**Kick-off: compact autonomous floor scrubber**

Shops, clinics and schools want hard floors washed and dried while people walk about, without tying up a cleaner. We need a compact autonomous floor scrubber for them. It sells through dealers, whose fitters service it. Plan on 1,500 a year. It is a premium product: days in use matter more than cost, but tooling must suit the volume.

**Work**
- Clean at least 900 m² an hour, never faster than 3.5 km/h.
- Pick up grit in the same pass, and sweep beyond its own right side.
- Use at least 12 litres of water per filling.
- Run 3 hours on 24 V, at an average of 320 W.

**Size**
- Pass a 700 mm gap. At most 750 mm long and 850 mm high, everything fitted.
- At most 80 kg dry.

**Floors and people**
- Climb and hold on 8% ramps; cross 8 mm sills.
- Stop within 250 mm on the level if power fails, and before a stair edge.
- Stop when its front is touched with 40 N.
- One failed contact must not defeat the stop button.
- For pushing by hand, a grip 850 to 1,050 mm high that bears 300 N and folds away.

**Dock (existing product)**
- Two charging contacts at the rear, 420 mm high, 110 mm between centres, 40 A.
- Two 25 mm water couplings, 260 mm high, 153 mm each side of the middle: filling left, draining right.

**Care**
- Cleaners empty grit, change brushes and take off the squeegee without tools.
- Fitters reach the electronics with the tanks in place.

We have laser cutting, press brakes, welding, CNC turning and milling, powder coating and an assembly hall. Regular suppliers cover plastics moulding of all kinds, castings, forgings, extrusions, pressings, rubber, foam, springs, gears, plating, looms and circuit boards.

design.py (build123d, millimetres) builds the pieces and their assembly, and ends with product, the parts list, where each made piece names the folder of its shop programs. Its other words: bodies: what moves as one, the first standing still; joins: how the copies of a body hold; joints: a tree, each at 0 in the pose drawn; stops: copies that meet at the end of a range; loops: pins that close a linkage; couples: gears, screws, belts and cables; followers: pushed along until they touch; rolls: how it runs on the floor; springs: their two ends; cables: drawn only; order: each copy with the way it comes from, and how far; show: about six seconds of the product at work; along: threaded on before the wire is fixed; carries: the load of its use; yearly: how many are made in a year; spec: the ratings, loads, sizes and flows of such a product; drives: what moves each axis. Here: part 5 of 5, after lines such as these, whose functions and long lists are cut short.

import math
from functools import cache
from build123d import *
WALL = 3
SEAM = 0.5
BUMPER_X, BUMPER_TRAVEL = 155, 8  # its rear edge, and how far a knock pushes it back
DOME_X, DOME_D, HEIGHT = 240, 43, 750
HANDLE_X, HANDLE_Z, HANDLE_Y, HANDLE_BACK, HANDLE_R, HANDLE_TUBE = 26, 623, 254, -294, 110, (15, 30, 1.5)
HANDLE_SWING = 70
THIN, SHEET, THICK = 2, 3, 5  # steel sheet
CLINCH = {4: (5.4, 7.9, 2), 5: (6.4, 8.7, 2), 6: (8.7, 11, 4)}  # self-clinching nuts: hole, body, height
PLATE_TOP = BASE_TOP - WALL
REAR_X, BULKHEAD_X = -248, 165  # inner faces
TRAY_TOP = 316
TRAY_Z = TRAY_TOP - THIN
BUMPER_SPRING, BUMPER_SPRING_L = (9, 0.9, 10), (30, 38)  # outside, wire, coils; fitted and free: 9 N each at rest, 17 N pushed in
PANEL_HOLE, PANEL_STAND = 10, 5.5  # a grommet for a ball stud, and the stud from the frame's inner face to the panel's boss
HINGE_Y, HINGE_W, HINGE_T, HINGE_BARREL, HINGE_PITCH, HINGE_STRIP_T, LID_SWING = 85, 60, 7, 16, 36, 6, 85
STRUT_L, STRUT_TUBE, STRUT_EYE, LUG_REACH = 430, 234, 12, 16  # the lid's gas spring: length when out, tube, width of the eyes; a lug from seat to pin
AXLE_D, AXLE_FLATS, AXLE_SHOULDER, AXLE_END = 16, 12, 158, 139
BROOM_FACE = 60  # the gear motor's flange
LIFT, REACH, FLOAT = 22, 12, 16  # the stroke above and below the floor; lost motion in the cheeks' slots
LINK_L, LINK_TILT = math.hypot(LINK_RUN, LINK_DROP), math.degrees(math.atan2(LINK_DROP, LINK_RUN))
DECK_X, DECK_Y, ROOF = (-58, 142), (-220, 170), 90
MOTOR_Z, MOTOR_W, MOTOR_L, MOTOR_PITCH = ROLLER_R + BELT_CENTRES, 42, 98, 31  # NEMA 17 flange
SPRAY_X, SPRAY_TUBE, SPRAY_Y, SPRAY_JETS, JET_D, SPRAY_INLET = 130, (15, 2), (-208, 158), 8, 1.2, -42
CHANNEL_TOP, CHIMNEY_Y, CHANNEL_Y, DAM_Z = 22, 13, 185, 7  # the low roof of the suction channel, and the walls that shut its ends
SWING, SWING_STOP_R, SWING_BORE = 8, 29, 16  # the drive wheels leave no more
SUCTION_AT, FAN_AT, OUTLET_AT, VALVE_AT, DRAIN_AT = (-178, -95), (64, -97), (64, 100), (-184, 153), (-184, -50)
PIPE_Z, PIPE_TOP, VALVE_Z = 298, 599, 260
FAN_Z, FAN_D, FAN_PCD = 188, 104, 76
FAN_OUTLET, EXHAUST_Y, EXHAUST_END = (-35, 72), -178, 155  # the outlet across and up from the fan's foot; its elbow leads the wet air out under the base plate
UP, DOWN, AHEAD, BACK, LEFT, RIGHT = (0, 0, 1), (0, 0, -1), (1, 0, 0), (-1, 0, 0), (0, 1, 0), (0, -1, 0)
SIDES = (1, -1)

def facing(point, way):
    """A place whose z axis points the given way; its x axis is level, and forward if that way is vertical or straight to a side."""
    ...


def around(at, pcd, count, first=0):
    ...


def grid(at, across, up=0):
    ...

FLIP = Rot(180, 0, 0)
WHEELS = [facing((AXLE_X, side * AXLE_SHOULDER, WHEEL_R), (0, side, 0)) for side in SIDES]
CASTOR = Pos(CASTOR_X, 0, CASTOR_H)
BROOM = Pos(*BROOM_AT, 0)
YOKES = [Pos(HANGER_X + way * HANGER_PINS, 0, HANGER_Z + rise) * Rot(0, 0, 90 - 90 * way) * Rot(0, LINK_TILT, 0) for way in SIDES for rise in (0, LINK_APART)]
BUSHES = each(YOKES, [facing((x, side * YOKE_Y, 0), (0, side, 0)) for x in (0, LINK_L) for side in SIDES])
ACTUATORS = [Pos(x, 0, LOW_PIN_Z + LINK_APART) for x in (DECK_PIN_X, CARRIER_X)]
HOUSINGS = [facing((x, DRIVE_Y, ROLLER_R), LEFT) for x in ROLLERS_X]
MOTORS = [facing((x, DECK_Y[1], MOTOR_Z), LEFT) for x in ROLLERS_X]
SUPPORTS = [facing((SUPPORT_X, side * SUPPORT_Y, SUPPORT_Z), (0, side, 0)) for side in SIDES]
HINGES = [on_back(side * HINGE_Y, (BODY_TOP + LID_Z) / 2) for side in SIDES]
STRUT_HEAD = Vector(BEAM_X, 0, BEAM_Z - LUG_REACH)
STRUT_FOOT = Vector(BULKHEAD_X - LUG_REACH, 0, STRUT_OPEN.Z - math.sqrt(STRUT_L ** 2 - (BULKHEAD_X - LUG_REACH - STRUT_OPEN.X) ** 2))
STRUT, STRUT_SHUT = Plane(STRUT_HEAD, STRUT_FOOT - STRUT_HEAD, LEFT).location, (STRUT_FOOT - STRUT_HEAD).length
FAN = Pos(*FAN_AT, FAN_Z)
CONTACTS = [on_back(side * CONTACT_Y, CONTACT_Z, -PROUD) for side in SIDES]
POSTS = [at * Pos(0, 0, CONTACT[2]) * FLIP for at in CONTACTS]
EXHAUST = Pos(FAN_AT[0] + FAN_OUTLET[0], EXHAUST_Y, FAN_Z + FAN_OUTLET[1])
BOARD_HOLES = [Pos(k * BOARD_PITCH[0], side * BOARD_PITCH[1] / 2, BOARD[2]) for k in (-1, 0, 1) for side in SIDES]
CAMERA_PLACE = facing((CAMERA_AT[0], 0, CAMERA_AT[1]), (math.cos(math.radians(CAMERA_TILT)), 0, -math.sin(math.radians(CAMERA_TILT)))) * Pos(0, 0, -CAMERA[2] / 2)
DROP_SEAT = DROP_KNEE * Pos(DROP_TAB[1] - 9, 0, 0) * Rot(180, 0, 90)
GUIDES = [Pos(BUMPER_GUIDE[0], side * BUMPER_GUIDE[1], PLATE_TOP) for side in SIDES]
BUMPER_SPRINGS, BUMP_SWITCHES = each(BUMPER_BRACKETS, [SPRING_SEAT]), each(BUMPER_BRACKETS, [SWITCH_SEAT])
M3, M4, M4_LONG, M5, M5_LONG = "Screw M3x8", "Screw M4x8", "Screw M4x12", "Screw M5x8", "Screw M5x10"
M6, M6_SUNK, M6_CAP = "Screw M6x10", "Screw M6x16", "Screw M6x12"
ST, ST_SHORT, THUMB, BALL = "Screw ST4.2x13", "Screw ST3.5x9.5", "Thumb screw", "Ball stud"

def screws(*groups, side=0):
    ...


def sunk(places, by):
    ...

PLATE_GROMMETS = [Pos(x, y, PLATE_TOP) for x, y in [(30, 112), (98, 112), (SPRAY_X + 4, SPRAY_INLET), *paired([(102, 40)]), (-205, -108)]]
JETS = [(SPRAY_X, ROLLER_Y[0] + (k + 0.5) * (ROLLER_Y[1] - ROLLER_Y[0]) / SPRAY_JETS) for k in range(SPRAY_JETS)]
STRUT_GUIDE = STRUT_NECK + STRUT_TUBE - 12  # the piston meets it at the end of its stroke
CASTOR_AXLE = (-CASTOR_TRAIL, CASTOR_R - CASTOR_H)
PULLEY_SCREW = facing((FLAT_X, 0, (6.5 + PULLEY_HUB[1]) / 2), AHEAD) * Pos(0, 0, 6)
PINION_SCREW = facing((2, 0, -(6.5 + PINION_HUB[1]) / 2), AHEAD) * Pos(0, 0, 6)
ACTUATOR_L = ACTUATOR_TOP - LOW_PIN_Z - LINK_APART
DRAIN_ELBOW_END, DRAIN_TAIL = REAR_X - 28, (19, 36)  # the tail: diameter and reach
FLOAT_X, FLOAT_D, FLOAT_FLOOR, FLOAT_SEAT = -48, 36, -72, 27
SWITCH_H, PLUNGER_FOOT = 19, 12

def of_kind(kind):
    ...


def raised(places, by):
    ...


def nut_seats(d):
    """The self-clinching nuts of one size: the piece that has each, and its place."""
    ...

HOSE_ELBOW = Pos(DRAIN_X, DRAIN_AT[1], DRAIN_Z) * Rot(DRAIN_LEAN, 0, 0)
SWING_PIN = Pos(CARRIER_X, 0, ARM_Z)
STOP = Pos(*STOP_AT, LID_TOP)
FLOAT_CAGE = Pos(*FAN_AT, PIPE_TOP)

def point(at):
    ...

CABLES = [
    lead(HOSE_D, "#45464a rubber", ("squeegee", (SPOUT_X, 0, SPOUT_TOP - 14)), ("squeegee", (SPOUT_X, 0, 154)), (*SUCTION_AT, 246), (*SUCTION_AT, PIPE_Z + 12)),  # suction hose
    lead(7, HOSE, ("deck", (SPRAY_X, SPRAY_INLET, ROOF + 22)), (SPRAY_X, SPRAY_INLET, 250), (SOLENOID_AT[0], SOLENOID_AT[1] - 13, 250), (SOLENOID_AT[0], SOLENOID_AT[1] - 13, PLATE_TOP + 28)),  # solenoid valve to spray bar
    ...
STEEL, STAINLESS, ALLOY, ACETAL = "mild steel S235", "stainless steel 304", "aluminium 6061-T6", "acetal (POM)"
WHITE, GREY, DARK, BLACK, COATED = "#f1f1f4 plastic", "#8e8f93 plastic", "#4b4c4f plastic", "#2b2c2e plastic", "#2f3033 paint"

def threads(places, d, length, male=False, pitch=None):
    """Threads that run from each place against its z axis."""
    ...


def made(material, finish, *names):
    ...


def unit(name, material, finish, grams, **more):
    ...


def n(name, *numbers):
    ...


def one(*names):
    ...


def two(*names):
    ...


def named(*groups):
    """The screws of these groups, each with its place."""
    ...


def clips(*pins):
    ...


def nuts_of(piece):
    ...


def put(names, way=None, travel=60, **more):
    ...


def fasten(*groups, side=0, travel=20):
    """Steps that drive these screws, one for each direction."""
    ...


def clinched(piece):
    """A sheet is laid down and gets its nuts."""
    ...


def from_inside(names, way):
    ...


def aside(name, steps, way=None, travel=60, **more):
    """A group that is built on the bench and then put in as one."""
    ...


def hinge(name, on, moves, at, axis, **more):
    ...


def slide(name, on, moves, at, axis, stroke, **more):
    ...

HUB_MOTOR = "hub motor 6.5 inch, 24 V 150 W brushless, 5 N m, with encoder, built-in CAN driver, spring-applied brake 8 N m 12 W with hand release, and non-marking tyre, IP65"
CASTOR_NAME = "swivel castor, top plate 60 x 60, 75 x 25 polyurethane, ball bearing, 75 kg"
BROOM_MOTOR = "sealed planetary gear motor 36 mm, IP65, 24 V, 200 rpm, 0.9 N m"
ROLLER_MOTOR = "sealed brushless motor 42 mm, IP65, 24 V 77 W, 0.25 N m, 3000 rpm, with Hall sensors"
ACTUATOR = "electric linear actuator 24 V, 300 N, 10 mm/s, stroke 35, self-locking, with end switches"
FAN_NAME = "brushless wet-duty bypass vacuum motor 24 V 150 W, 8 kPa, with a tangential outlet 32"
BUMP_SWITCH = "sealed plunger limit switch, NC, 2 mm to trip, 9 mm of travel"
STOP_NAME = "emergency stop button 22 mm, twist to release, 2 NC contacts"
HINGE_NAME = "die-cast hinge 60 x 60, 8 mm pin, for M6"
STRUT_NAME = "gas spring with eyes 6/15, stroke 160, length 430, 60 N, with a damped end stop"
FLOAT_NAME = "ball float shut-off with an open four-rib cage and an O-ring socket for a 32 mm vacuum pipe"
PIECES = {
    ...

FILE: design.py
    **made(ALLOY, "aluminium", "Bearing housing", "Broom hub", "Idler hub"),
    **made(ALLOY, "#3a3b3e paint", "Left knuckle", "Right knuckle", "Pivot boss"),
    **made("aluminium 6063-T6", "#3a3b3e paint", "Handle"),
    **made(ACETAL, BLACK, "Pivot cap", "Friction washer", "Support wheel"),
    **made("brass C360", "brass", "Squeegee knob"),
    **made("copper", "nickel", "Charging contact"),
    **made("PP", DARK, "Bumper", "Left skirt", "Right skirt", "Hopper"),
    **made("ABS", DARK, "Hatch"),
    **made("ABS", WHITE, "Front shell", "Left panel", "Right panel", "Rear panel"),

    **made("ABS", BLACK, "Slot liner", "Belt cover", "Lid liner"),
    **made("PC-ABS", "#3c3d40 plastic", "Mask", "Collar"),
    **made("PC-ABS", GREY, "Lid", "Pod"),
    **made("acrylic", "#8fe9ee plastic", "Light diffuser"),
    **made("PC", "clear", "Tank cover", "Vented cover"),
    **made("PA6-GF30", BLACK, "Squeegee body"),
    **made("TPU", "#d9707c plastic", "Side broom"),
    **made("rubber NR", "#1f7fd0 rubber", "Front blade", "Rear blade"),
    **made("foam", "black rubber", "Tank gasket"),
    **made("HDPE", "#d8dcdf plastic", "Solution tank", "Recovery tank", "Tank spigot", "Suction pipe", "Fan pipe"),
    **made("FR4", "green plastic", "Control board"),
    M3: {"bought": "ISO7380 M3x8"}, M4: {"bought": "ISO7380 M4x8"}, M4_LONG: {"bought": "ISO7380 M4x12"}, M5: {"bought": "ISO7380 M5x8"}, M5_LONG: {"bought": "ISO7380 M5x10"},
    M6: {"bought": "ISO7380 M6x10"}, M6_CAP: {"bought": "ISO4762 M6x12"}, M6_SUNK: {"bought": "ISO10642 M6x16"}, ST: {"bought": "TAPPING 4.2x13"}, ST_SHORT: {"bought": "TAPPING 3.5x9.5"},
    "Set screw": {"bought": "ISO4026 M4x6"}, "E-clip": {"bought": "DIN6799 6"}, "Washer M8": {"bought": "ISO7089 M8"}, "Handle pivot": {"bought": "ISO4762 M8x50"}, "Standoff": {"bought": "STANDOFF M3x10"},
    "Axle nut": {"bought": "ISO4035 M16x1.5"}, "Swing nut": {"bought": "ISO7040 M10"}, "Lock nut M8": {"bought": "ISO7040 M8"}, "Lock nut M6": {"bought": "ISO7040 M6"}, "Nut M4": {"bought": "ISO4032 M4"}, "Button nut": {"bought": "ISO4035 M12x1"},
    "Cross pin": {"bought": "ISO2338 4x24"}, "Insert": {"bought": "INSERT M6x10"}, "Magnet": {"bought": "MAGNET 10x3"}, "Lid foot": {"bought": "FOOT 12x5"},
    **{f"Clinch nut M{d}": {"bought": f"CLINCH M{d}"} for d in CLINCH}, "Stud": {"bought": "STUD M4x12"}, "Stud M6": {"bought": "STUD M6x20"},
    "Washer M6": {"bought": "ISO7089 M6"}, "Spring washer M6": {"bought": "DIN137 M6"}, "Nut M6": {"bought": "ISO4032 M6"},
    "Contact sleeve": unit("brass spacer sleeve 6.4 x 12 x 8, nickel plated", "brass", "nickel", 5.5), "Cable lug": unit("tubular cable lug 10 mm2 for M6, tinned", "copper", "nickel", 4.5),
    BALL: unit("ball stud 7.6 for a grommet, with a self-tapping thread 4.2 x 9", STEEL, "zinc steel", 4, threads=threads([Pos(0, 0, -PANEL_STAND)], 4.2, 9, True, -1.4)),
    "Panel grommet": unit("open grommet 10 x 6 for 2 mm sheet", "rubber EPDM", "black rubber", 0.8),
    "Bumper guide": unit("shoulder screw 6 x 5, M5, stainless", STAINLESS, "stainless steel", 5, threads=threads([Pos()], 5, 9.5, True)),
    "Battery pad": unit("self-adhesive EPDM foam tape 40 x 3", "foam", "black rubber", 5),
    "Bulkhead grommet": unit("open grommet for a 40 mm hole in 2 mm sheet", "rubber EPDM", "black rubber", 5),
    "Plate grommet": unit("open grommet for a 25 mm hole in 5 mm plate", "rubber EPDM", "black rubber", 3),
    "Tray grommet": unit("open grommet for a 25 mm hole in 2 mm sheet", "rubber EPDM", "black rubber", 2),
    "Bearing inner ring": {"bought": "BEARING 6001"}, "Bearing outer ring": {"bought": "BEARING 6001"},  # sealed, and stainless like all screws and pins below the base plate
    THUMB: unit("knurled thumb screw M5 x 10, with collar, head 20 x 11.5", STAINLESS, "stainless steel", 15, threads=threads([Pos()], 5, 10, True)),
    "Stop pin": unit("hardened dowel pin 6 x 28, ISO 8734", "bearing steel 100Cr6", "steel", 6),
    "Disc spring": unit("disc spring DIN 2093 A, 16 x 8.2 x 0.9, 1010 N", "spring steel 51CrV4", "blackened steel", 1.05),
    "Gas spring": unit(STRUT_NAME, STEEL, "black paint", 115), "Gas spring rod": unit(STRUT_NAME, "steel C35", "chrome", 55),
    **{name: unit("shoulder screw 8 x 12, M6, stainless", STAINLESS, "stainless steel", 12, threads=threads([Pos()], 6, 11, True)) for name in ("Support axle", "Strut pin")},
    "Link bush": unit("flanged plain bush 8 x 10 x 5, flange 15, plastic", ACETAL, "#c9b458 plastic", 0.4),
    "Thrust washer": unit("thrust washer 16 x 38 x 1, PTFE", "PTFE", "white plastic", 2),
    "Shaft seal": unit("rotary shaft seal 12 x 28 x 7, type A, nbr", "rubber NBR", "black rubber", 5),
    "Tube plug": unit("ribbed tube end plug for tube 15 x 15 x 2", "LDPE", BLACK, 1.5),
    "Hose barb": unit("weld-on hose nipple for a 6 mm hose, stainless", STAINLESS, "stainless steel", 3),
    "Hinge fixed leaf": unit(HINGE_NAME, "zinc", BLACK, 85), "Hinge lid leaf": unit(HINGE_NAME, "zinc", BLACK, 85),
    "Hub motor stator": unit(HUB_MOTOR, "steel", "steel", 1650, threads=threads([Pos(0, 0, -2)], AXLE_D, AXLE_SHOULDER - AXLE_END - 2, True, 1.5)),
    "Hub motor rotor": unit(HUB_MOTOR, "aluminium", "#55565a paint", 1000), "Tyre": unit(HUB_MOTOR, "polyurethane", "#45464a rubber", 260),
    "Wheel brake": unit(HUB_MOTOR, "steel", "black paint", 720), "Brake disc": unit(HUB_MOTOR, "aluminium", "#55565a paint", 50),
    "Castor plate": unit(CASTOR_NAME, "steel", "zinc steel", 75), "Castor fork": unit(CASTOR_NAME, "steel", "zinc steel", 110), "Castor wheel": unit(CASTOR_NAME, "polyurethane", BLACK, 110),
    "Broom motor": unit(BROOM_MOTOR, "steel", "zinc steel", 400, threads=threads(around(FLIP, 28, 4, 45), 3, 7)), "Broom motor shaft": unit(BROOM_MOTOR, "steel", "steel", 16),
    "Roller motor": unit(ROLLER_MOTOR, "steel", "black paint", 640, threads=threads(grid(Pos(), MOTOR_PITCH, MOTOR_PITCH), 3, 7)), "Roller motor rotor": unit(ROLLER_MOTOR, "steel", "steel", 160),
    "Pulley": unit("timing pulley HTD 3M, 48 teeth, 9 mm belt, bore 10", "aluminium", "aluminium", 62, threads=threads(raised([PULLEY_SCREW], 1.5), 4, 7)),
    "Pinion": unit("timing pulley HTD 3M, 12 teeth, 9 mm belt, bore 5", "aluminium", "aluminium", 6, threads=threads([PINION_SCREW], 4, 5.5)),
    "Belt": unit("timing belt HTD 3M, 9 wide, endless, 246 long, 82 teeth", "rubber CR", "black rubber", 6),
    "Roller brush": unit("cylindrical scrubbing brush 76 x 380, nylon on a PP core", "PP", "#1c1c1e plastic", 420),
    "Actuator": unit(ACTUATOR, "aluminium", "aluminium", 480), "Actuator rod": unit(ACTUATOR, "aluminium", "aluminium", 60),
    "Suction fan": unit(FAN_NAME, "aluminium", BLACK, 760, threads=threads(around(FLIP, FAN_PCD, 3), 4, 7)), "Suction fan rotor": unit(FAN_NAME, "steel", "steel", 200),
    "Impeller": unit(FAN_NAME, "aluminium", "aluminium", 50),
    "Fan mount": unit("rubber buffer mount 15 x 15 M4, stud and tapped hole", "steel and rubber", "black rubber", 8, threads=threads([FLIP], 4, 8) + threads([Pos(0, 0, FAN_Z - PLATE_TOP + 6)], 4, 6, True)),
    "Fan cuff": unit("push-on coupler for a 32 mm pipe, 30 long, EPDM", "rubber EPDM", "black rubber", 12),
    "Valve cuff": unit("push-on coupler for a 25 mm pipe, 37 long, EPDM", "rubber EPDM", "black rubber", 12), "Outlet tee": unit("push-on reducing tee for a 25 mm pipe and hoses of 6 and 3, EPDM", "rubber EPDM", "black rubber", 18),
    "Exhaust elbow": unit("moulded hose elbow 90 degrees for a 32 mm pipe, EPDM, cut to length", "rubber EPDM", "black rubber", 50), "Drain elbow": unit("moulded hose elbow 90 degrees for a 25 mm pipe, EPDM, cut to length", "rubber EPDM", "black rubber", 38),
    "Hose elbow": unit("hose connector 90 degrees, 25 to 19", "PP", BLACK, 12), "Drain cap": unit("drain hose cuff 25 with a sealing screw cap", "PP", BLACK, 16),
    "Hose clip": unit("spring tool clip for 28 mm", "spring steel", "zinc steel", 7, flexible=True),
    "Dock valve": unit("motorised angle valve DN20, 24 V 5 W, spring return, with a hose stub", "PP", BLACK, 280, threads=threads(grid(facing((REAR_X - VALVE_AT[0], 0, 0), BACK), 0, 44), 4, 7)),
    "Water sieve": unit("plug-in tank strainer 80 mesh for a 25 mm pipe", "PP", "#5f86b5 plastic", 16),
    "Solution pump": unit("diaphragm pump 24 V 12 W, 1 l/min", "PP", BLACK, 260), "Solenoid valve": unit("solenoid valve 24 V 4 W, normally closed, hose 6 mm", "PP", BLACK, 95),
    "Dosing pump": unit("peristaltic pump 24 V 4 W, 40 ml/min", "PP", BLACK, 120), "Detergent bottle": unit("flat canister 1 l with suction cap", "HDPE", "white plastic", 120),
    "Coarse sieve": unit("strainer basket for a 25 mm pipe", STAINLESS, "stainless steel", 140),
    "Float cage": unit(FLOAT_NAME, "PP", BLACK, 45), "Float ball": unit(FLOAT_NAME, "PP", "white plastic", 4),
    "Battery": unit("lithium iron phosphate battery 24 V 40 Ah, with BMS protection, thermistors, CAN and a fused 40 A charge port", "cased cells", "#23303f plastic", 10500),
    "Main switch": unit("battery isolator switch 100 A", "PA6", "#c0281e plastic", 130, threads=threads(grid(Pos(), 0, 48), 4, 8)),
    "Contactor": unit("DC contactor 24 V coil, 60 A", "PA6", BLACK, 190), "Fuse": unit("bolt-down fuse 60 A in its holder", "PA6", BLACK, 60),
    "Converter": unit("DC-DC converter 24 V to 12 V 8 A and 5 V 3 A", "aluminium", "aluminium", 140), "Roller driver": unit("brushless motor driver 24 V 8 A", "aluminium", "black paint", 150),
    "Navigation computer": unit("fanless navigation computer 12 V 25 W, with IMU, Wi-Fi and 4G", "aluminium", "black paint", 850), "Speaker": unit("boxed speaker 4 ohm 3 W", "ABS", BLACK, 55),
    "Touchscreen": unit("colour touchscreen 13.3 inch, 12 V 6 W", "glass", "#e6e9f2 plastic", 720),
    "Dome lidar": unit("3D dome lidar 360 degrees, 12 V 7 W, Ethernet", "aluminium", "#0d1a26 plastic", 265, threads=threads(sunk(screws("dome"), THIN), 3, 8)),
    "Lower lidar": unit("planar lidar 270 degrees, 12 V 3 W, Ethernet", "aluminium", "#1a1c20 plastic", 230, threads=threads(sunk(screws("lidar"), THIN), 3, 8)),
    "Depth camera": unit("stereo depth camera 90 x 24, USB 3", "aluminium", "#1a1c20 plastic", 72, threads=threads(grid(FLIP, 45), 3, 8)),
    "Front camera": unit("colour camera 15 mm, USB", "ABS", "#101114 plastic", 6), "Side camera": unit("side camera 13 x 26, USB", "ABS", "#101114 plastic", 5),
    "Ultrasonic sensor": unit("ultrasonic sensor 19 mm, 5 V", "ABS", "#4b4c4f plastic", 8), "Infrared sensor": unit("infrared range sensor 13 mm, 5 V", "ABS", "#101114 plastic", 4),
    "Wall sensor": unit("time-of-flight sensor 8 mm, 5 V", "ABS", "#101114 plastic", 2), "Drop sensor": unit("time-of-flight drop sensor 5 V, range 600 mm", "ABS", BLACK, 9),
    "Level sensor": unit("capacitive level sensor 5 V", "ABS", BLACK, 18, threads=threads(grid(FLIP, 0, 24), 4, 8)), "Bumper switch": unit(BUMP_SWITCH, "PA6", BLACK, 15), "Bumper switch plunger": unit(BUMP_SWITCH, STAINLESS, "stainless steel", 3),
    "Light bar": unit("RGB LED bar 24 V 3 W, RS-485", "PC", "white plastic", 22),
    "Stop button": unit(STOP_NAME, "PA6", "#c9bf6a plastic", 38, threads=threads([Pos()], 22, 14, True, 1)), "Stop button head": unit(STOP_NAME, "PA6", "#b8323a plastic", 12),
    "Stop button nut": unit("panel nut M22 x 1", "PA6", BLACK, 2, threads=threads([Pos(0, 0, 4)], 22, 4, False, 1)),
    "Push button": unit("sealed push button 12 mm", STAINLESS, "stainless steel", 8, threads=threads([Pos()], 12, 14, True, 1)),
}

BAND_NUTS = {f"Nut M4-{k}": at for k, at in enumerate(screws("front band", "rear band"), 8)}
ROLLER_NAMES, LIFT_NAMES, BUMP_NAMES = ("rear roller", "front roller"), ("deck", "squeegee"), ("left bumper switch", "right bumper switch")
BODIES = {
    "frame": [],
    "left wheel": n("Hub motor rotor", 1) + n("Tyre", 1) + n("Brake disc", 1),
    "right wheel": n("Hub motor rotor", 2) + n("Tyre", 2) + n("Brake disc", 2),
    "bumper": one("Bumper"),
    **{name: n("Bumper switch plunger", k) for k, name in enumerate(BUMP_NAMES, 1)},
    "castor": one("Castor fork"),
    "castor wheel": one("Castor wheel"),
    "broom": one("Broom motor shaft", "Broom hub", "Side broom") + n("Set screw", 5) + [*named("broom")],
    **{f"{lift} {level} yoke": n("Yoke", k) + n("Link bush", *range(4 * k - 3, 4 * k + 1)) for k, (lift, level) in enumerate([(a, b) for a in LIFT_NAMES for b in ("lower", "upper")], 1)},
    **{f"{lift} actuator": n("Actuator", k) + n("Actuator pin", k) + clips(8 + k) for k, lift in enumerate(LIFT_NAMES, 1)},
    **{f"{lift} rod": n("Actuator rod", k) for k, lift in enumerate(LIFT_NAMES, 1)},
    "deck": one("Deck hood", "Deck fork", "Drive plate", "Idler plate", "Hopper", "Spray bar", "Hose barb", "Belt cover") + two("Hopper rail", "Tube plug", "Bearing housing", "Shaft seal", "Idler stub", "Roller motor", "Belt")
    + n("Bearing outer ring", 1, 2, 3, 4) + n("Bearing inner ring", 5, 6) + n("Link pin", 5, 6) + clips(5, 6) + [*nuts_of("Deck hood"), *named("drive plate", "housings", "motors", "belt cover", "deck fork", "stubs", "idler plate")],
    **{name: [f"{piece}-{k}" for piece in ("Roller brush", "Drive shaft", "Cross pin", "Pulley", "Set screw", "Idler hub")] + n("Bearing inner ring", 2 * k - 1, 2 * k) + n("Bearing outer ring", 4 + k) for k, name in enumerate(ROLLER_NAMES, 1)},
    **{f"{name} rotor": n("Roller motor rotor", k) + n("Pinion", k) + n("Set screw", 2 + k) for k, name in enumerate(ROLLER_NAMES, 1)},
    "carrier": one("Carrier", "Swing pin", "Swing nut", "Thrust washer") + n("Link pin", 7, 8) + clips(7, 8) + n("Lock nut M6", 3) + [*named("swing stop")],
    "squeegee": one("Swing arm", "Squeegee body", "Front blade", "Rear blade", "Front band", "Rear band") + two("Support axle", "Insert", "Squeegee knob", "Lock nut M6") + [*named("front band", "rear band"), *BAND_NUTS],
    "left support": n("Support wheel", 1),
    "right support": n("Support wheel", 2),
    "fan rotor": one("Suction fan rotor", "Impeller"),
    "float": one("Float ball"),
    "handle": one("Handle", "Left knuckle", "Right knuckle") + two("Pivot cap") + [*named("knuckles")],
    "lid": one("Lid", "Lid liner", "Pod", "Dome foot", "Dome lidar", "Touchscreen", "Stop button", "Stop button nut") + two("Lid foot", "Push button", "Button nut", "Hinge lid leaf") + one("Hinge strip")
    + one("Lid beam", "Strut lug", "Strut pin") + n("Lock nut M6", 4) + [*nuts_of("Lid beam"), *named("lid hinge", "lid liner", "lid beam", "lid lug", "dome foot", "dome", "pod")],
    "gas spring rod": one("Gas spring rod"),
    "gas spring": one("Gas spring"),
    "stop head": one("Stop button head"),
}

FLOAT_RISE = -FLOAT_FLOOR - FLOAT_D / 2 - math.sqrt(FLOAT_D ** 2 - FLOAT_SEAT ** 2) / 2
JOINTS = [
    hinge("left wheel", "frame", "left wheel", WHEELS[0], LEFT),
    hinge("right wheel", "frame", "right wheel", WHEELS[1], LEFT),
    hinge("castor swivel", "frame", "castor", CASTOR, UP),
    hinge("castor wheel", "castor", "castor wheel", CASTOR * Pos(CASTOR_AXLE[0], 0, CASTOR_AXLE[1]), LEFT),
    slide("bumper", "frame", "bumper", GUIDES[0], BACK, [0, BUMPER_TRAVEL]),
    *[slide(name, "frame", name, at * Pos(0, 0, SWITCH_H), BACK, [0, BUMPER_TRAVEL + 1]) for name, at in zip(BUMP_NAMES, BUMP_SWITCHES)],
    hinge("side broom", "frame", "broom", BROOM * Pos(0, 0, BROOM_FACE), UP),
    *[joint for lift, carried, low, high, foot in zip(LIFT_NAMES, ("deck", "carrier"), YOKES[::2], YOKES[1::2], ACTUATORS) for joint in (
        slide(f"{lift} float", "frame", f"{lift} actuator", foot * Pos(0, 0, ACTUATOR_L), UP, {"slide": [0, FLOAT], "turn": [-1, 1]}, type="turn-slide", about=LEFT, holds_by="load"),
        slide(f"{lift} lift", f"{lift} actuator", f"{lift} rod", foot * Pos(0, 0, 50), UP, [-REACH, LIFT], after={f"{lift} float.slide": 0}),
        hinge(f"{lift} lower link", "frame", f"{lift} lower yoke", low, LEFT),
        hinge(f"{lift} upper link", "frame", f"{lift} upper yoke", high, LEFT),
        hinge(f"{lift} pin", f"{lift} lower yoke", carried, low * Pos(LINK_L, 0, 0), LEFT))],
    *[hinge(name, "deck", name, at, LEFT) for name, at in zip(ROLLER_NAMES, HOUSINGS)],
    *[hinge(f"{name} rotor", "deck", f"{name} rotor", at, LEFT) for name, at in zip(ROLLER_NAMES, MOTORS)],
    hinge("squeegee swing", "carrier", "squeegee", SWING_PIN, UP, range=[-SWING, SWING], holds_by="load"),
    *[hinge(name, "squeegee", name, at, LEFT) for name, at in zip(("left support", "right support"), SUPPORTS)],
    hinge("suction fan", "frame", "fan rotor", FAN * Pos(0, 0, 30), UP),
    slide("float", "frame", "float", FLOAT_CAGE * Pos(FLOAT_X, 0, FLOAT_FLOOR + FLOAT_D / 2), UP, [0, round(FLOAT_RISE, 1)], holds_by="load"),
    hinge("handle", "frame", "handle", (HANDLE_X, 0, HANDLE_Z), LEFT, range=[0, HANDLE_SWING], holds_by=one("Friction washer", "Left knuckle")),
    hinge("lid", "frame", "lid", HINGES[0] * Pos(0, 0, HINGE_BARREL / 2), RIGHT, range=[0, LID_SWING], holds_by=one("Gas spring", "Gas spring rod")),  # the gas holds it open from 30 degrees on
    hinge("gas spring pivot", "frame", "gas spring rod", STRUT_FOOT, LEFT),
    slide("gas spring", "gas spring rod", "gas spring", STRUT * Pos(STRUT_GUIDE, 0, 0), (STRUT_HEAD - STRUT_FOOT).normalized(), [0, round(STRUT_L - STRUT_SHUT, 2)]),
    slide("emergency stop", "lid", "stop head", STOP, DOWN, [0, 5], holds_by=one("Stop button", "Stop button head")),
]

JOINS = [
    *[[f"Link bush-{k + 1}", f"Yoke-{k // 4 + 1}", "press"] for k in range(len(BUSHES))],
    *[[f"{BALL}-{k + 1}", f"Panel grommet-{k + 1}", "snap"] for k in range(len(of_kind(BALL)))],
    *[[f"Standoff-{k + 1}", "Bulkhead-1", "press"] for k in range(len(BOARD_HOLES))],
    *[[f"Clinch nut M{d}-{k}", f"{piece}-1", "press"] for d in CLINCH for k, (piece, _) in enumerate(nut_seats(d), 1)],  # nuts, standoffs and studs are clinched
    *[[f"{name}-{k + 1}", f"{seat_name}-{k // 2 + 1}", "press"] for name, seat_name in (("Bearing outer ring", "Bearing housing"), ("Bearing inner ring", "Drive shaft"), ("Stop pin", "Pivot boss")) for k in range(4)],
    *[[f"{a}-{k + shift}", f"{b}-{k}", how] for k in (1, 2) for a, b, how, shift in (
        ("Bearing inner ring", "Idler stub", "press", 4), ("Bearing outer ring", "Idler hub", "press", 4), ("Shaft seal", "Bearing housing", "press", 0), ("Cross pin", "Drive shaft", "press", 0), ("Magnet", "Hatch catch", "magnet", 0),
        ("Stud M6", "Bumper bracket", "press", 0), ("Stud M6", "Charging contact", "press", 2), ("Valve cuff", "Dock valve", "press", 0))],
    *[[a, b, how] for names, b, how in (
        (two("Stud"), "Battery strap-1", "press"), (two("Tube plug"), "Spray bar-1", "press"), (n("Pivot cap", 1), "Left knuckle-1", "press"), (n("Pivot cap", 2), "Right knuckle-1", "press"),
        (two("Insert"), "Squeegee body-1", "press"),  # knurled, and melted in
        (one("Fan cuff", "Exhaust elbow"), "Suction fan-1", "press"), (one("Outlet tee"), "Tank spigot-1", "press"), (n("Tank spigot", 4) + one("Hose elbow"), "Drain elbow-1", "press"),  # stretched over the pipes
        (one("Drain elbow"), "Rear wall-1", "press"), (one("Drain cap"), "Hose clip-1", "clamp"), (two("Hopper rail"), "Deck hood-1", "weld"), (one("Hopper"), "Hopper rail-2", "snap"),
        (one("Hose barb", "Deck hood"), "Spray bar-1", "weld"), (two("Tank spigot"), "Solution tank-1", "weld"), (n("Tank spigot", 3, 4) + one("Suction pipe", "Fan pipe"), "Recovery tank-1", "weld"),
        (two("Lid foot"), "Lid liner-1", "glue"), (one("Battery pad"), "Battery strap-1", "glue"), (one("Touchscreen"), "Lid-1", "glue"), (n("Tank gasket", 1), "Vented cover-1", "glue"), (n("Tank gasket", 2), "Tank cover-1", "glue"),  # self-adhesive
        (two("Magnet"), "Hatch-1", "glue"), (two("Light diffuser", "Light bar", "Infrared sensor"), "Slot liner-1", "glue"), (n("Infrared sensor", 3), "Front shell-1", "glue"), (n("Infrared sensor", 4), "Rear panel-1", "glue"), (two("Side camera"), "Collar-1", "glue"),
        (n("Ultrasonic sensor", 1, 2, 3, 4) + one("Front camera"), "Mask-1", "glue"), (n("Wall sensor", 1), "Left panel-1", "glue"), (n("Wall sensor", 2), "Right panel-1", "glue"),
        (one("Solution tank", "Recovery tank"), "Tank tray-1", "rests"), (one("Float cage"), "Fan pipe-1", "rests"),  # their pipes also stick in cuffs and sockets
        (one("Detergent bottle"), "Tank tray-1", "rests"), (one("Coarse sieve"), "Suction pipe-1", "rests"), (one("Water sieve"), "Solution tank-1", "rests"), (n("Tank gasket", 1), "Solution tank-1", "rests"), (n("Tank gasket", 2), "Recovery tank-1", "rests")) for a in names],
]


def yoke_steps(k):
    return [put(n("Yoke", k)), put(n("Link bush", 4 * k - 3, 4 * k - 1), LEFT if k < 3 else RIGHT, 20), put(n("Link bush", 4 * k - 2, 4 * k), RIGHT if k < 3 else LEFT, 20)]


def pin_in(*numbers, **how):
    """Link pins go in from the right; their clips go on from behind."""
    return [put(n("Link pin", *numbers), **(how or {"way": RIGHT, "travel": 260})), put(clips(*numbers), BACK, 12)]


def panel_grommets(group, side=0):
    return [name.replace(BALL, "Panel grommet") for name, at in named(group).items() if at.position.Y * side >= 0]


def bearing(k, way):
    return put(n("Bearing inner ring", k) + n("Bearing outer ring", k), way, 70)


DECK_STEPS = [
    *clinched("Deck hood"), put(two("Hopper rail"), DOWN), put("Spray bar", UP), put(n("Tube plug", 1), path=[[0, -8.5, 0], [0, 0, 40]]), put(n("Tube plug", 2), LEFT), put("Hose barb", UP),
    put("Drive plate", LEFT), *fasten("drive plate"),
    # A tube anvil backs the first bearing's inner ring through the empty seal seat as the shaft is pressed in; the seal follows, greased, over a fitting sleeve.
    *[step for k in (1, 2) for step in aside(f"spindle {k}", [put(n("Bearing housing", k)), bearing(2 * k - 1, RIGHT), put(n("Drive shaft", k), LEFT, 90), bearing(2 * k, LEFT), put(n("Shaft seal", k), RIGHT), put(n("Cross pin", k), AHEAD)], LEFT)],
    *fasten("housings"),
    *[put(n("Roller motor", k) + n("Roller motor rotor", k), path=[[0, -30, 0], [0, 0, 80]]) for k in (1, 2)], *fasten("motors"),
    put(two("Pulley", "Pinion"), LEFT), put(n("Set screw", 1, 3), BACK, 30), put(n("Set screw", 2, 4), AHEAD, 30),
    put(two("Belt"), in_place="wound"),  # slipped over the pulleys with the motors let down in their slots, then tensioned
    put("Belt cover", LEFT), *fasten("belt cover"), put("Deck fork", UP), *fasten("deck fork"),
    put(two("Roller brush"), RIGHT, 420),
    *aside("idler plate", [put("Idler plate"), put(two("Idler stub"), LEFT), *fasten("stubs"), *[step for k in (1, 2) for step in aside(f"idler {k}", [put(n("Idler hub", k)), bearing(4 + k, RIGHT)], LEFT)]], RIGHT),
    *fasten("idler plate"), *aside("deck lower yoke", yoke_steps(1), UP, 80), *pin_in(5, path=[[0, -140, 0], [0, 0, 80]]),
]
SQUEEGEE_STEPS = [
    put("Swing arm"), put(n("Support wheel", 1), LEFT), put(n("Support wheel", 2), RIGHT), put(n("Support axle", 1), LEFT), put(n("Support axle", 2), RIGHT), put(n("Lock nut M6", 1), RIGHT), put(n("Lock nut M6", 2), LEFT),
    put("Swing pin", DOWN, 90), put("Thrust washer", UP), put("Carrier", UP), put("Swing nut", UP, 90), *fasten("swing stop"), put(n("Lock nut M6", 3), UP, 90),
    *aside("blades", [put("Squeegee body"), put(two("Insert"), UP), put("Front blade", AHEAD), put("Front band", AHEAD), *fasten("front band"), put("Rear blade", BACK), put("Rear band", BACK), *fasten("rear band"),
                      *[put([name], path=[point(Plane(at).z_dir * -4), [0, 0, 60 if abs(at.position.Y) < CHANNEL_Y else -60]]) for name, at in BAND_NUTS.items()]], DOWN, 100),
    put(two("Squeegee knob"), UP), *aside("squeegee lower yoke", yoke_steps(3), UP, 80), *pin_in(7),
]
FRONT_STEPS = [
    *clinched("Bulkhead"), put(n("Standoff", 1, 2, 3, 4, 5, 6), BACK), put(n("Bulkhead grommet", 1, 2, 3, 4, 5) + panel_grommets("mask"), AHEAD), put("Bottle holder", BACK), put(one("Speaker") + n("Strut lug", 2), BACK), *fasten("bottle holder", "speaker", "frame lug"),
    put(one("Control board", "Navigation computer", "Contactor", "Converter") + two("Roller driver"), AHEAD), *fasten("board", "computer", "contactor", "converter", "drivers"),
    *aside("camera", [put("Camera bracket"), put("Depth camera", Plane(CAMERA_PLACE).z_dir), *fasten("camera")], AHEAD), *fasten("camera bracket"),
    *aside("slot liner", [put("Slot liner"), put(two("Light bar"), BACK), put(two("Light diffuser", "Infrared sensor"), AHEAD)], AHEAD, 150), *fasten("slot liner"),
    *aside("lower lidar", [put("Lidar bracket"), put("Lower lidar", DOWN), *fasten("lidar")], AHEAD, 150), *fasten("lidar bracket"),
    *[step for k, side in enumerate(SIDES, 1)
      for step in aside(f"drop sensor {k}", [put(n("Drop bracket", k)), put(n("Drop sensor", k), Plane(DROP_SEAT).z_dir), *fasten("front drop sensors", side=side)], path=[[0, 0, 4], [60, 0, 0]])], *fasten("drop brackets"),
]
# The outer panels go on last, when every lead is plugged in, and come off in the reverse order with tanks and lid in place.
PANEL_STEPS = [
    *aside("mask", [put("Mask"), put(n("Ultrasonic sensor", 1, 2, 3, 4) + one("Front camera"), AHEAD), *fasten("mask")], AHEAD, 200),
    *aside("front shell", [put("Front shell"), put(n("Infrared sensor", 3), AHEAD)], AHEAD, 220), *fasten("front shell"),
    *[step for k, (name, side) in enumerate(zip(("Left panel", "Right panel"), SIDES), 1)
      for step in aside(name.lower(), [put(name), put(n("Wall sensor", k), (0, side, 0)), *fasten("side panels", side=side)], (0, side, 0), 160)],
    *aside("rear panel", [
        put("Rear panel"), put(n("Infrared sensor", 4) + one("Hose clip") + two("Charging contact"), BACK), put(n("Stud M6", 3, 4), Plane(CONTACTS[0]).z_dir), *fasten("contacts", "hose clip", travel=60),
        *[put(names, Plane(POSTS[0]).z_dir) for names in (n("Nut M4", 1, 2, 3, 4, 7), two("Contact sleeve"), two("Cable lug"), two("Spring washer M6"), two("Nut M6"))]], BACK, 120),
    *fasten("rear panel", travel=60), put("Hose elbow", BACK), put("Drain cap", BACK),
]
LID_STEPS = [
    put("Lid"), *aside("dome", [put("Dome foot"), put("Dome lidar", UP), *fasten("dome")], AHEAD, 130), *fasten("dome foot"), put("Pod", UP, 110), *fasten("pod"),
    put(one("Touchscreen") + two("Push button"), UP), put(one("Stop button", "Stop button head"), UP, 90), put(one("Stop button nut") + two("Button nut"), DOWN, 70),
    put(one("Hinge strip"), path=[[20, 0, 0], [0, 0, -50]]), *aside("lid beam", [*clinched("Lid beam"), put("Strut lug", DOWN), *fasten("lid lug")], DOWN),
    put("Lid liner", DOWN), *fasten("lid liner", "lid beam"), put(two("Lid foot"), DOWN),
    put(one("Gas spring", "Gas spring rod"), DOWN), put("Strut pin", LEFT), put(n("Lock nut M6", 4), RIGHT),
]
LID_RAISED = {name: [3, 0, 300] for name in BODIES["lid"] + BODIES["stop head"] if name not in [*named("lid hinge"), *two("Hinge lid leaf"), "Strut pin-1", "Lock nut M6-4", "Strut lug-1"]}
ORDER = [
    put("Base plate"), put(n("Plate grommet", *range(1, len(PLATE_GROMMETS) + 1)), UP), put(n("Cheek", 1, 2, 3, 4), UP), *fasten("cheeks"),
    *[put(n("Actuator", k) + n("Actuator rod", k), UP, 200) for k in (1, 2)], put(two("Actuator pin"), RIGHT, 70), put(clips(9, 10), BACK, 12),
    *aside("rear wall", clinched("Rear wall"), BACK, 160), *fasten("rear wall"), put("Main switch", path=[[85, 0, 0], [0, 0, 450]]), put(two("Dock valve"), path=[[65, 0, 0], [0, 0, 450]]), *fasten("valves", "main switch"),
    put(two("Valve cuff"), UP), put("Drain elbow", path=[[35, 0, 0], [0, 0, 450]]), put(n("Battery stop", 1, 2, 3, 4), UP), *fasten("battery stops"),
    put("Battery", UP, 480), *aside("battery strap", [put("Battery strap"), put(two("Stud"), RIGHT, 30), put("Battery pad", DOWN)], UP, 480),
    put(one("Solution pump", "Solenoid valve", "Dosing pump"), UP, 160), *fasten("battery strap", "pump", "solenoid", "doser"), put("Fuse", LEFT), put(n("Nut M4", 5, 6), LEFT),
    *aside("fan", [put(one("Suction fan", "Suction fan rotor", "Impeller")), put(n("Fan mount", 1, 2, 3), DOWN), put("Fan cuff", UP), put("Exhaust elbow", RIGHT)], UP, 160), *fasten("fan"),
    *[step for side, name, sensors in ((1, "Left frame", (1, 2)), (-1, "Right frame", (3,)))
      for step in aside(name.lower(), [*clinched(name), put(n("Level sensor", *sensors) + panel_grommets("side panels", side), (0, -side, 0)), *fasten("level sensors", side=side)], (0, side, 0), 90)], *fasten("side frames"),
    *aside("tray", [*clinched("Tank tray"), put("Tray grommet", UP)], AHEAD, 560), *fasten("tray rear", "tray sides"),
    put(one("Hanger") + n("Drop sensor", 3, 4), DOWN, 160), *fasten("hanger", "rear drop sensors"),
    *aside("deck upper yoke", yoke_steps(2), DOWN, 160), *aside("squeegee upper yoke", yoke_steps(4), DOWN, 160), *pin_in(2, 4),
    *aside("deck", DECK_STEPS, DOWN, 160), *pin_in(1, 6), *aside("squeegee", SQUEEGEE_STEPS, DOWN, 160), *pin_in(3, 8),
    put(two("Hatch catch"), RIGHT), *fasten("catches"),
    *[step for k, side in enumerate(SIDES, 1) for step in aside(f"wheel {k}", [put(n("Wheel bracket", k)), put([f"{piece}-{k}" for piece in ("Hub motor stator", "Hub motor rotor", "Tyre", "Wheel brake", "Brake disc")], (0, side, 0)), put(n("Axle nut", k), (0, -side, 0))], DOWN, 200)],
    *fasten("wheel brackets"),
    *aside("castor", [*clinched("Castor bracket"), put(one("Castor plate", "Castor fork", "Castor wheel"), DOWN), *fasten("castor")], DOWN, 200), *fasten("castor bracket", travel=180),
    *aside("broom drive", [put("Broom bracket"), put(one("Broom motor", "Broom motor shaft"), UP, 140), *fasten("broom motor"), put("Broom hub", DOWN), put(n("Set screw", 5), AHEAD)], DOWN, 200), *fasten("broom bracket", travel=180),
    put("Side broom", DOWN), *fasten("broom", travel=60),
    put("Left skirt", LEFT, 260), put("Right skirt", RIGHT, 260), *fasten("skirts"), put("Hopper", RIGHT, 460), *aside("hatch", [put("Hatch"), put(two("Magnet"), LEFT)], RIGHT, 90),
    *[step for k, side in enumerate(SIDES, 1) for step in aside(f"bumper bracket {k}", [
        put(n("Bumper bracket", k)), put(n("Stud M6", k), BACK), put(n("Bumper switch", k) + n("Bumper switch plunger", k), AHEAD), *fasten("bump switches", side=side), put(n("Bumper spring", k), AHEAD)], DOWN, 200)],
    *fasten("bumper brackets", travel=180), put("Bumper", path=[[0, 0, WALL + SEAM], [260, 0, 0]]), put(two("Washer M6"), UP, 20), put(two("Bumper guide"), UP, 20),
    *aside("front module", FRONT_STEPS, path=[[0, 0, 4], [260, 0, 0]]), *fasten("tray front"),
    *aside("top frame", clinched("Top frame"), UP), *fasten("top frame"),
    put("Collar", UP, 90), *fasten("collar"), *[put(n("Hinge fixed leaf", k) + n("Hinge lid leaf", k), BACK) for k in (1, 2)], *fasten("collar hinge"),
    put(n("Side camera", 1), LEFT), put(n("Side camera", 2), RIGHT),
    *[step for k, side in enumerate(SIDES, 1) for step in (put(n("Pivot boss", k), (0, side, 0)), put(n("Friction washer", k), (0, side, 0)))],
    *aside("handle", [put("Handle"), put(one("Left knuckle", "Right knuckle"), AHEAD), *fasten("knuckles")], UP, 110),
    *[step for k, side in enumerate(SIDES, 1) for step in (
        from_inside(n("Stop pin", 2 * k - 1, 2 * k), (0, -side, 0)), *[put(n(name, k), (0, side, 0), 80) for name in ("Washer M8", "Handle pivot")],
        *[from_inside([name], (0, -side, 0)) for name in n("Disc spring", 3 * k - 2, 3 * k - 1, 3 * k) + n("Lock nut M8", k)], put(n("Pivot cap", k), (0, side, 0)))],
    *aside("solution tank", [put("Solution tank"), put(two("Tank spigot"), DOWN), put("Outlet tee", DOWN), put("Water sieve", UP, 330)], UP, 400),
    *aside("recovery tank", [put("Recovery tank"), put(n("Tank spigot", 3, 4) + one("Suction pipe", "Fan pipe"), DOWN, 320), put("Coarse sieve", UP, 110), put(one("Float cage", "Float ball"), UP, 130)], UP, 380),
    *[step for k, name in enumerate(("Vented cover", "Tank cover"), 1) for step in aside(name.lower(), [put(name), put(n("Tank gasket", k), DOWN)], UP)], put("Detergent bottle", UP, 360),
    *aside("lid", LID_STEPS, path=[[3, 0, 0], [0, 0, 140]]),
    *[put([name], path=[[0, side * 30, 0], [0, 0, 60]], aside=LID_RAISED) for name, side in (("Strut pin-2", 1), ("Lock nut M6-5", -1))],  # with the lid open on its hinges
    *fasten("lid hinge"), *PANEL_STEPS,
]

FLOWS = [  # between these runs the water goes through hoses, pump and solenoid valve
    {"of": "water", "bar": 0.05, "in": [REAR_X - 38, VALVE_AT[1], VALVE_Z], "out": [*OUTLET_AT, TRAY_Z - 66], "bore": 3},
    {"of": "water", "bar": 1, "in": [SPRAY_X, SPRAY_INLET, ROOF + SPRAY_TUBE[0] + 12], "out": [*JETS[0], ROOF + 1], "bore": 1},
    {"of": "air", "bar": 0.08, "in": [*SUCTION_AT, PIPE_Z + 2], "out": [EXHAUST.position.X, EXHAUST_Y, EXHAUST_END + 2], "bore": 8, "open": {"float": 0}},
    {"of": "water", "bar": 0.03, "in": [*DRAIN_AT, TRAY_TOP + 20], "out": point(HOSE_ELBOW * Pos(0, 0, DRAIN_TAIL[1] - 2)), "bore": 12},
]


def lifts(stroke, rise):
    """Both actuators at one stroke, their pins so far up their slots."""
    return {f"{lift} {joint}": value for lift in LIFT_NAMES for joint, value in (("lift", stroke), ("float.slide", rise))}


product = {
    "name": "Compact autonomous scrubber-dryer",
    "yearly": 1500,
    "pieces": PIECES,
    "bodies": BODIES,
    "joins": JOINS,
    "joints": JOINTS,
    "loops": [{"between": [f"{lift} {part}", carried], "at": point(foot), "axis": LEFT} for lift, carried, foot in zip(LIFT_NAMES, ("deck", "carrier"), ACTUATORS) for part in ("upper yoke", "rod")]
    + [{"between": ["gas spring", "lid"], "at": point(STRUT_HEAD), "axis": LEFT}],
    "couples": [{"follows": f"{name} rotor", "drive": name, "between": [f"Pinion-{k}", f"Pulley-{k}"], "belt": f"Belt-{k}"} for k, name in enumerate(ROLLER_NAMES, 1)],
    "stops": [
        *[{"joint": "handle", "at": at, "between": one("Left knuckle", "Stop pin")} for at in (0, HANDLE_SWING)],
        {"joint": "lid", "at": 0, "between": one("Lid foot", "Collar")},
        {"joint": "lid", "at": LID_SWING, "between": one("Gas spring", "Gas spring rod")},
        *[{"joint": f"{lift} float.slide", "at": at, "between": [f"Actuator pin-{k}", f"Cheek-{2 * k}"]} for k, lift in enumerate(LIFT_NAMES, 1) for at in (0, FLOAT)],
        *[{"joint": "bumper", "at": at, "between": one("Bumper", "Bumper guide")} for at in (0, BUMPER_TRAVEL)],
        *[{"joint": "squeegee swing", "at": at, "between": ["Swing arm-1", *named("swing stop")]} for at in (-SWING, SWING)],
    ],
    "springs": [{"copy": f"Bumper spring-{k}", "from": ["frame", point(at)], "to": ["bumper", point(at * Pos(0, 0, BUMPER_SPRING_L[0]))]} for k, at in enumerate(BUMPER_SPRINGS, 1)],
    "followers": [{"joint": name, "between": [f"Bumper switch plunger-{k}", "Bumper-1"], "toward": -1} for k, name in enumerate(BUMP_NAMES, 1)],

    "drives": [
        *[{"joint": f"{name} wheel", "by": n("Hub motor stator", k) + n("Hub motor rotor", k), "rated": 5, "peak": 15, "speed": 540, "brake": True} for k, name in enumerate(("left", "right"), 1)],
        *[{"joint": name, "by": n("Roller motor", k) + n("Roller motor rotor", k), "rated": 0.95, "peak": 1.9, "speed": 4500} for k, name in enumerate(ROLLER_NAMES, 1)],
        *[{"joint": f"{lift} lift", "by": n("Actuator", k) + n("Actuator rod", k), "rated": 300, "peak": 400, "speed": 10, "brake": True} for k, lift in enumerate(LIFT_NAMES, 1)],
        {"joint": "side broom", "by": one("Broom motor", "Broom motor shaft"), "rated": 0.9, "peak": 1.4, "speed": 1200},
        {"joint": "suction fan", "by": one("Suction fan", "Suction fan rotor"), "rated": 0.07, "peak": 0.12, "speed": 108000},
    ],
    "rolls": {"along": AHEAD, "wheels": [["left wheel", "Tyre-1"], ["right wheel", "Tyre-2"], ["castor wheel", "Castor wheel-1"]]},
    "carries": [{"on": one("Solution tank"), "newtons": 170}, {"on": one("Recovery tank"), "newtons": 170}],
    "cables": CABLES,
    "order": ORDER,
    "show": [
        {"move": lifts(LIFT, 0), "seconds": 0.7},
        {"move": {"roll": 150}, "seconds": 0.7},
        {"move": lifts(0, 0), "seconds": 0.6},
        {"move": lifts(-REACH, REACH), "seconds": 0.3},
        {"move": {"roll": 600, "front roller": 1440, "rear roller": -1440, "side broom": 720, "suction fan": 3600, "squeegee swing": SWING - 2}, "seconds": 2.2, "steady": True},
        {"move": {"bumper": BUMPER_TRAVEL}, "seconds": 0.2},
        {"move": {"lid": 70, "squeegee swing": 0, "bumper": 0}, "seconds": 0.8},
        {"move": {"lid": 0}, "seconds": 0.6},
        {"move": {"handle": 55}, "seconds": 0.7},
    ],
    "spec": {"size": [None, None, HEIGHT], "grams": 69000, "volts": 24, "watts": 320, "run_hours": 3, "flows": FLOWS, "loads": [{"joint": "handle", "newtons": 300}]},
}
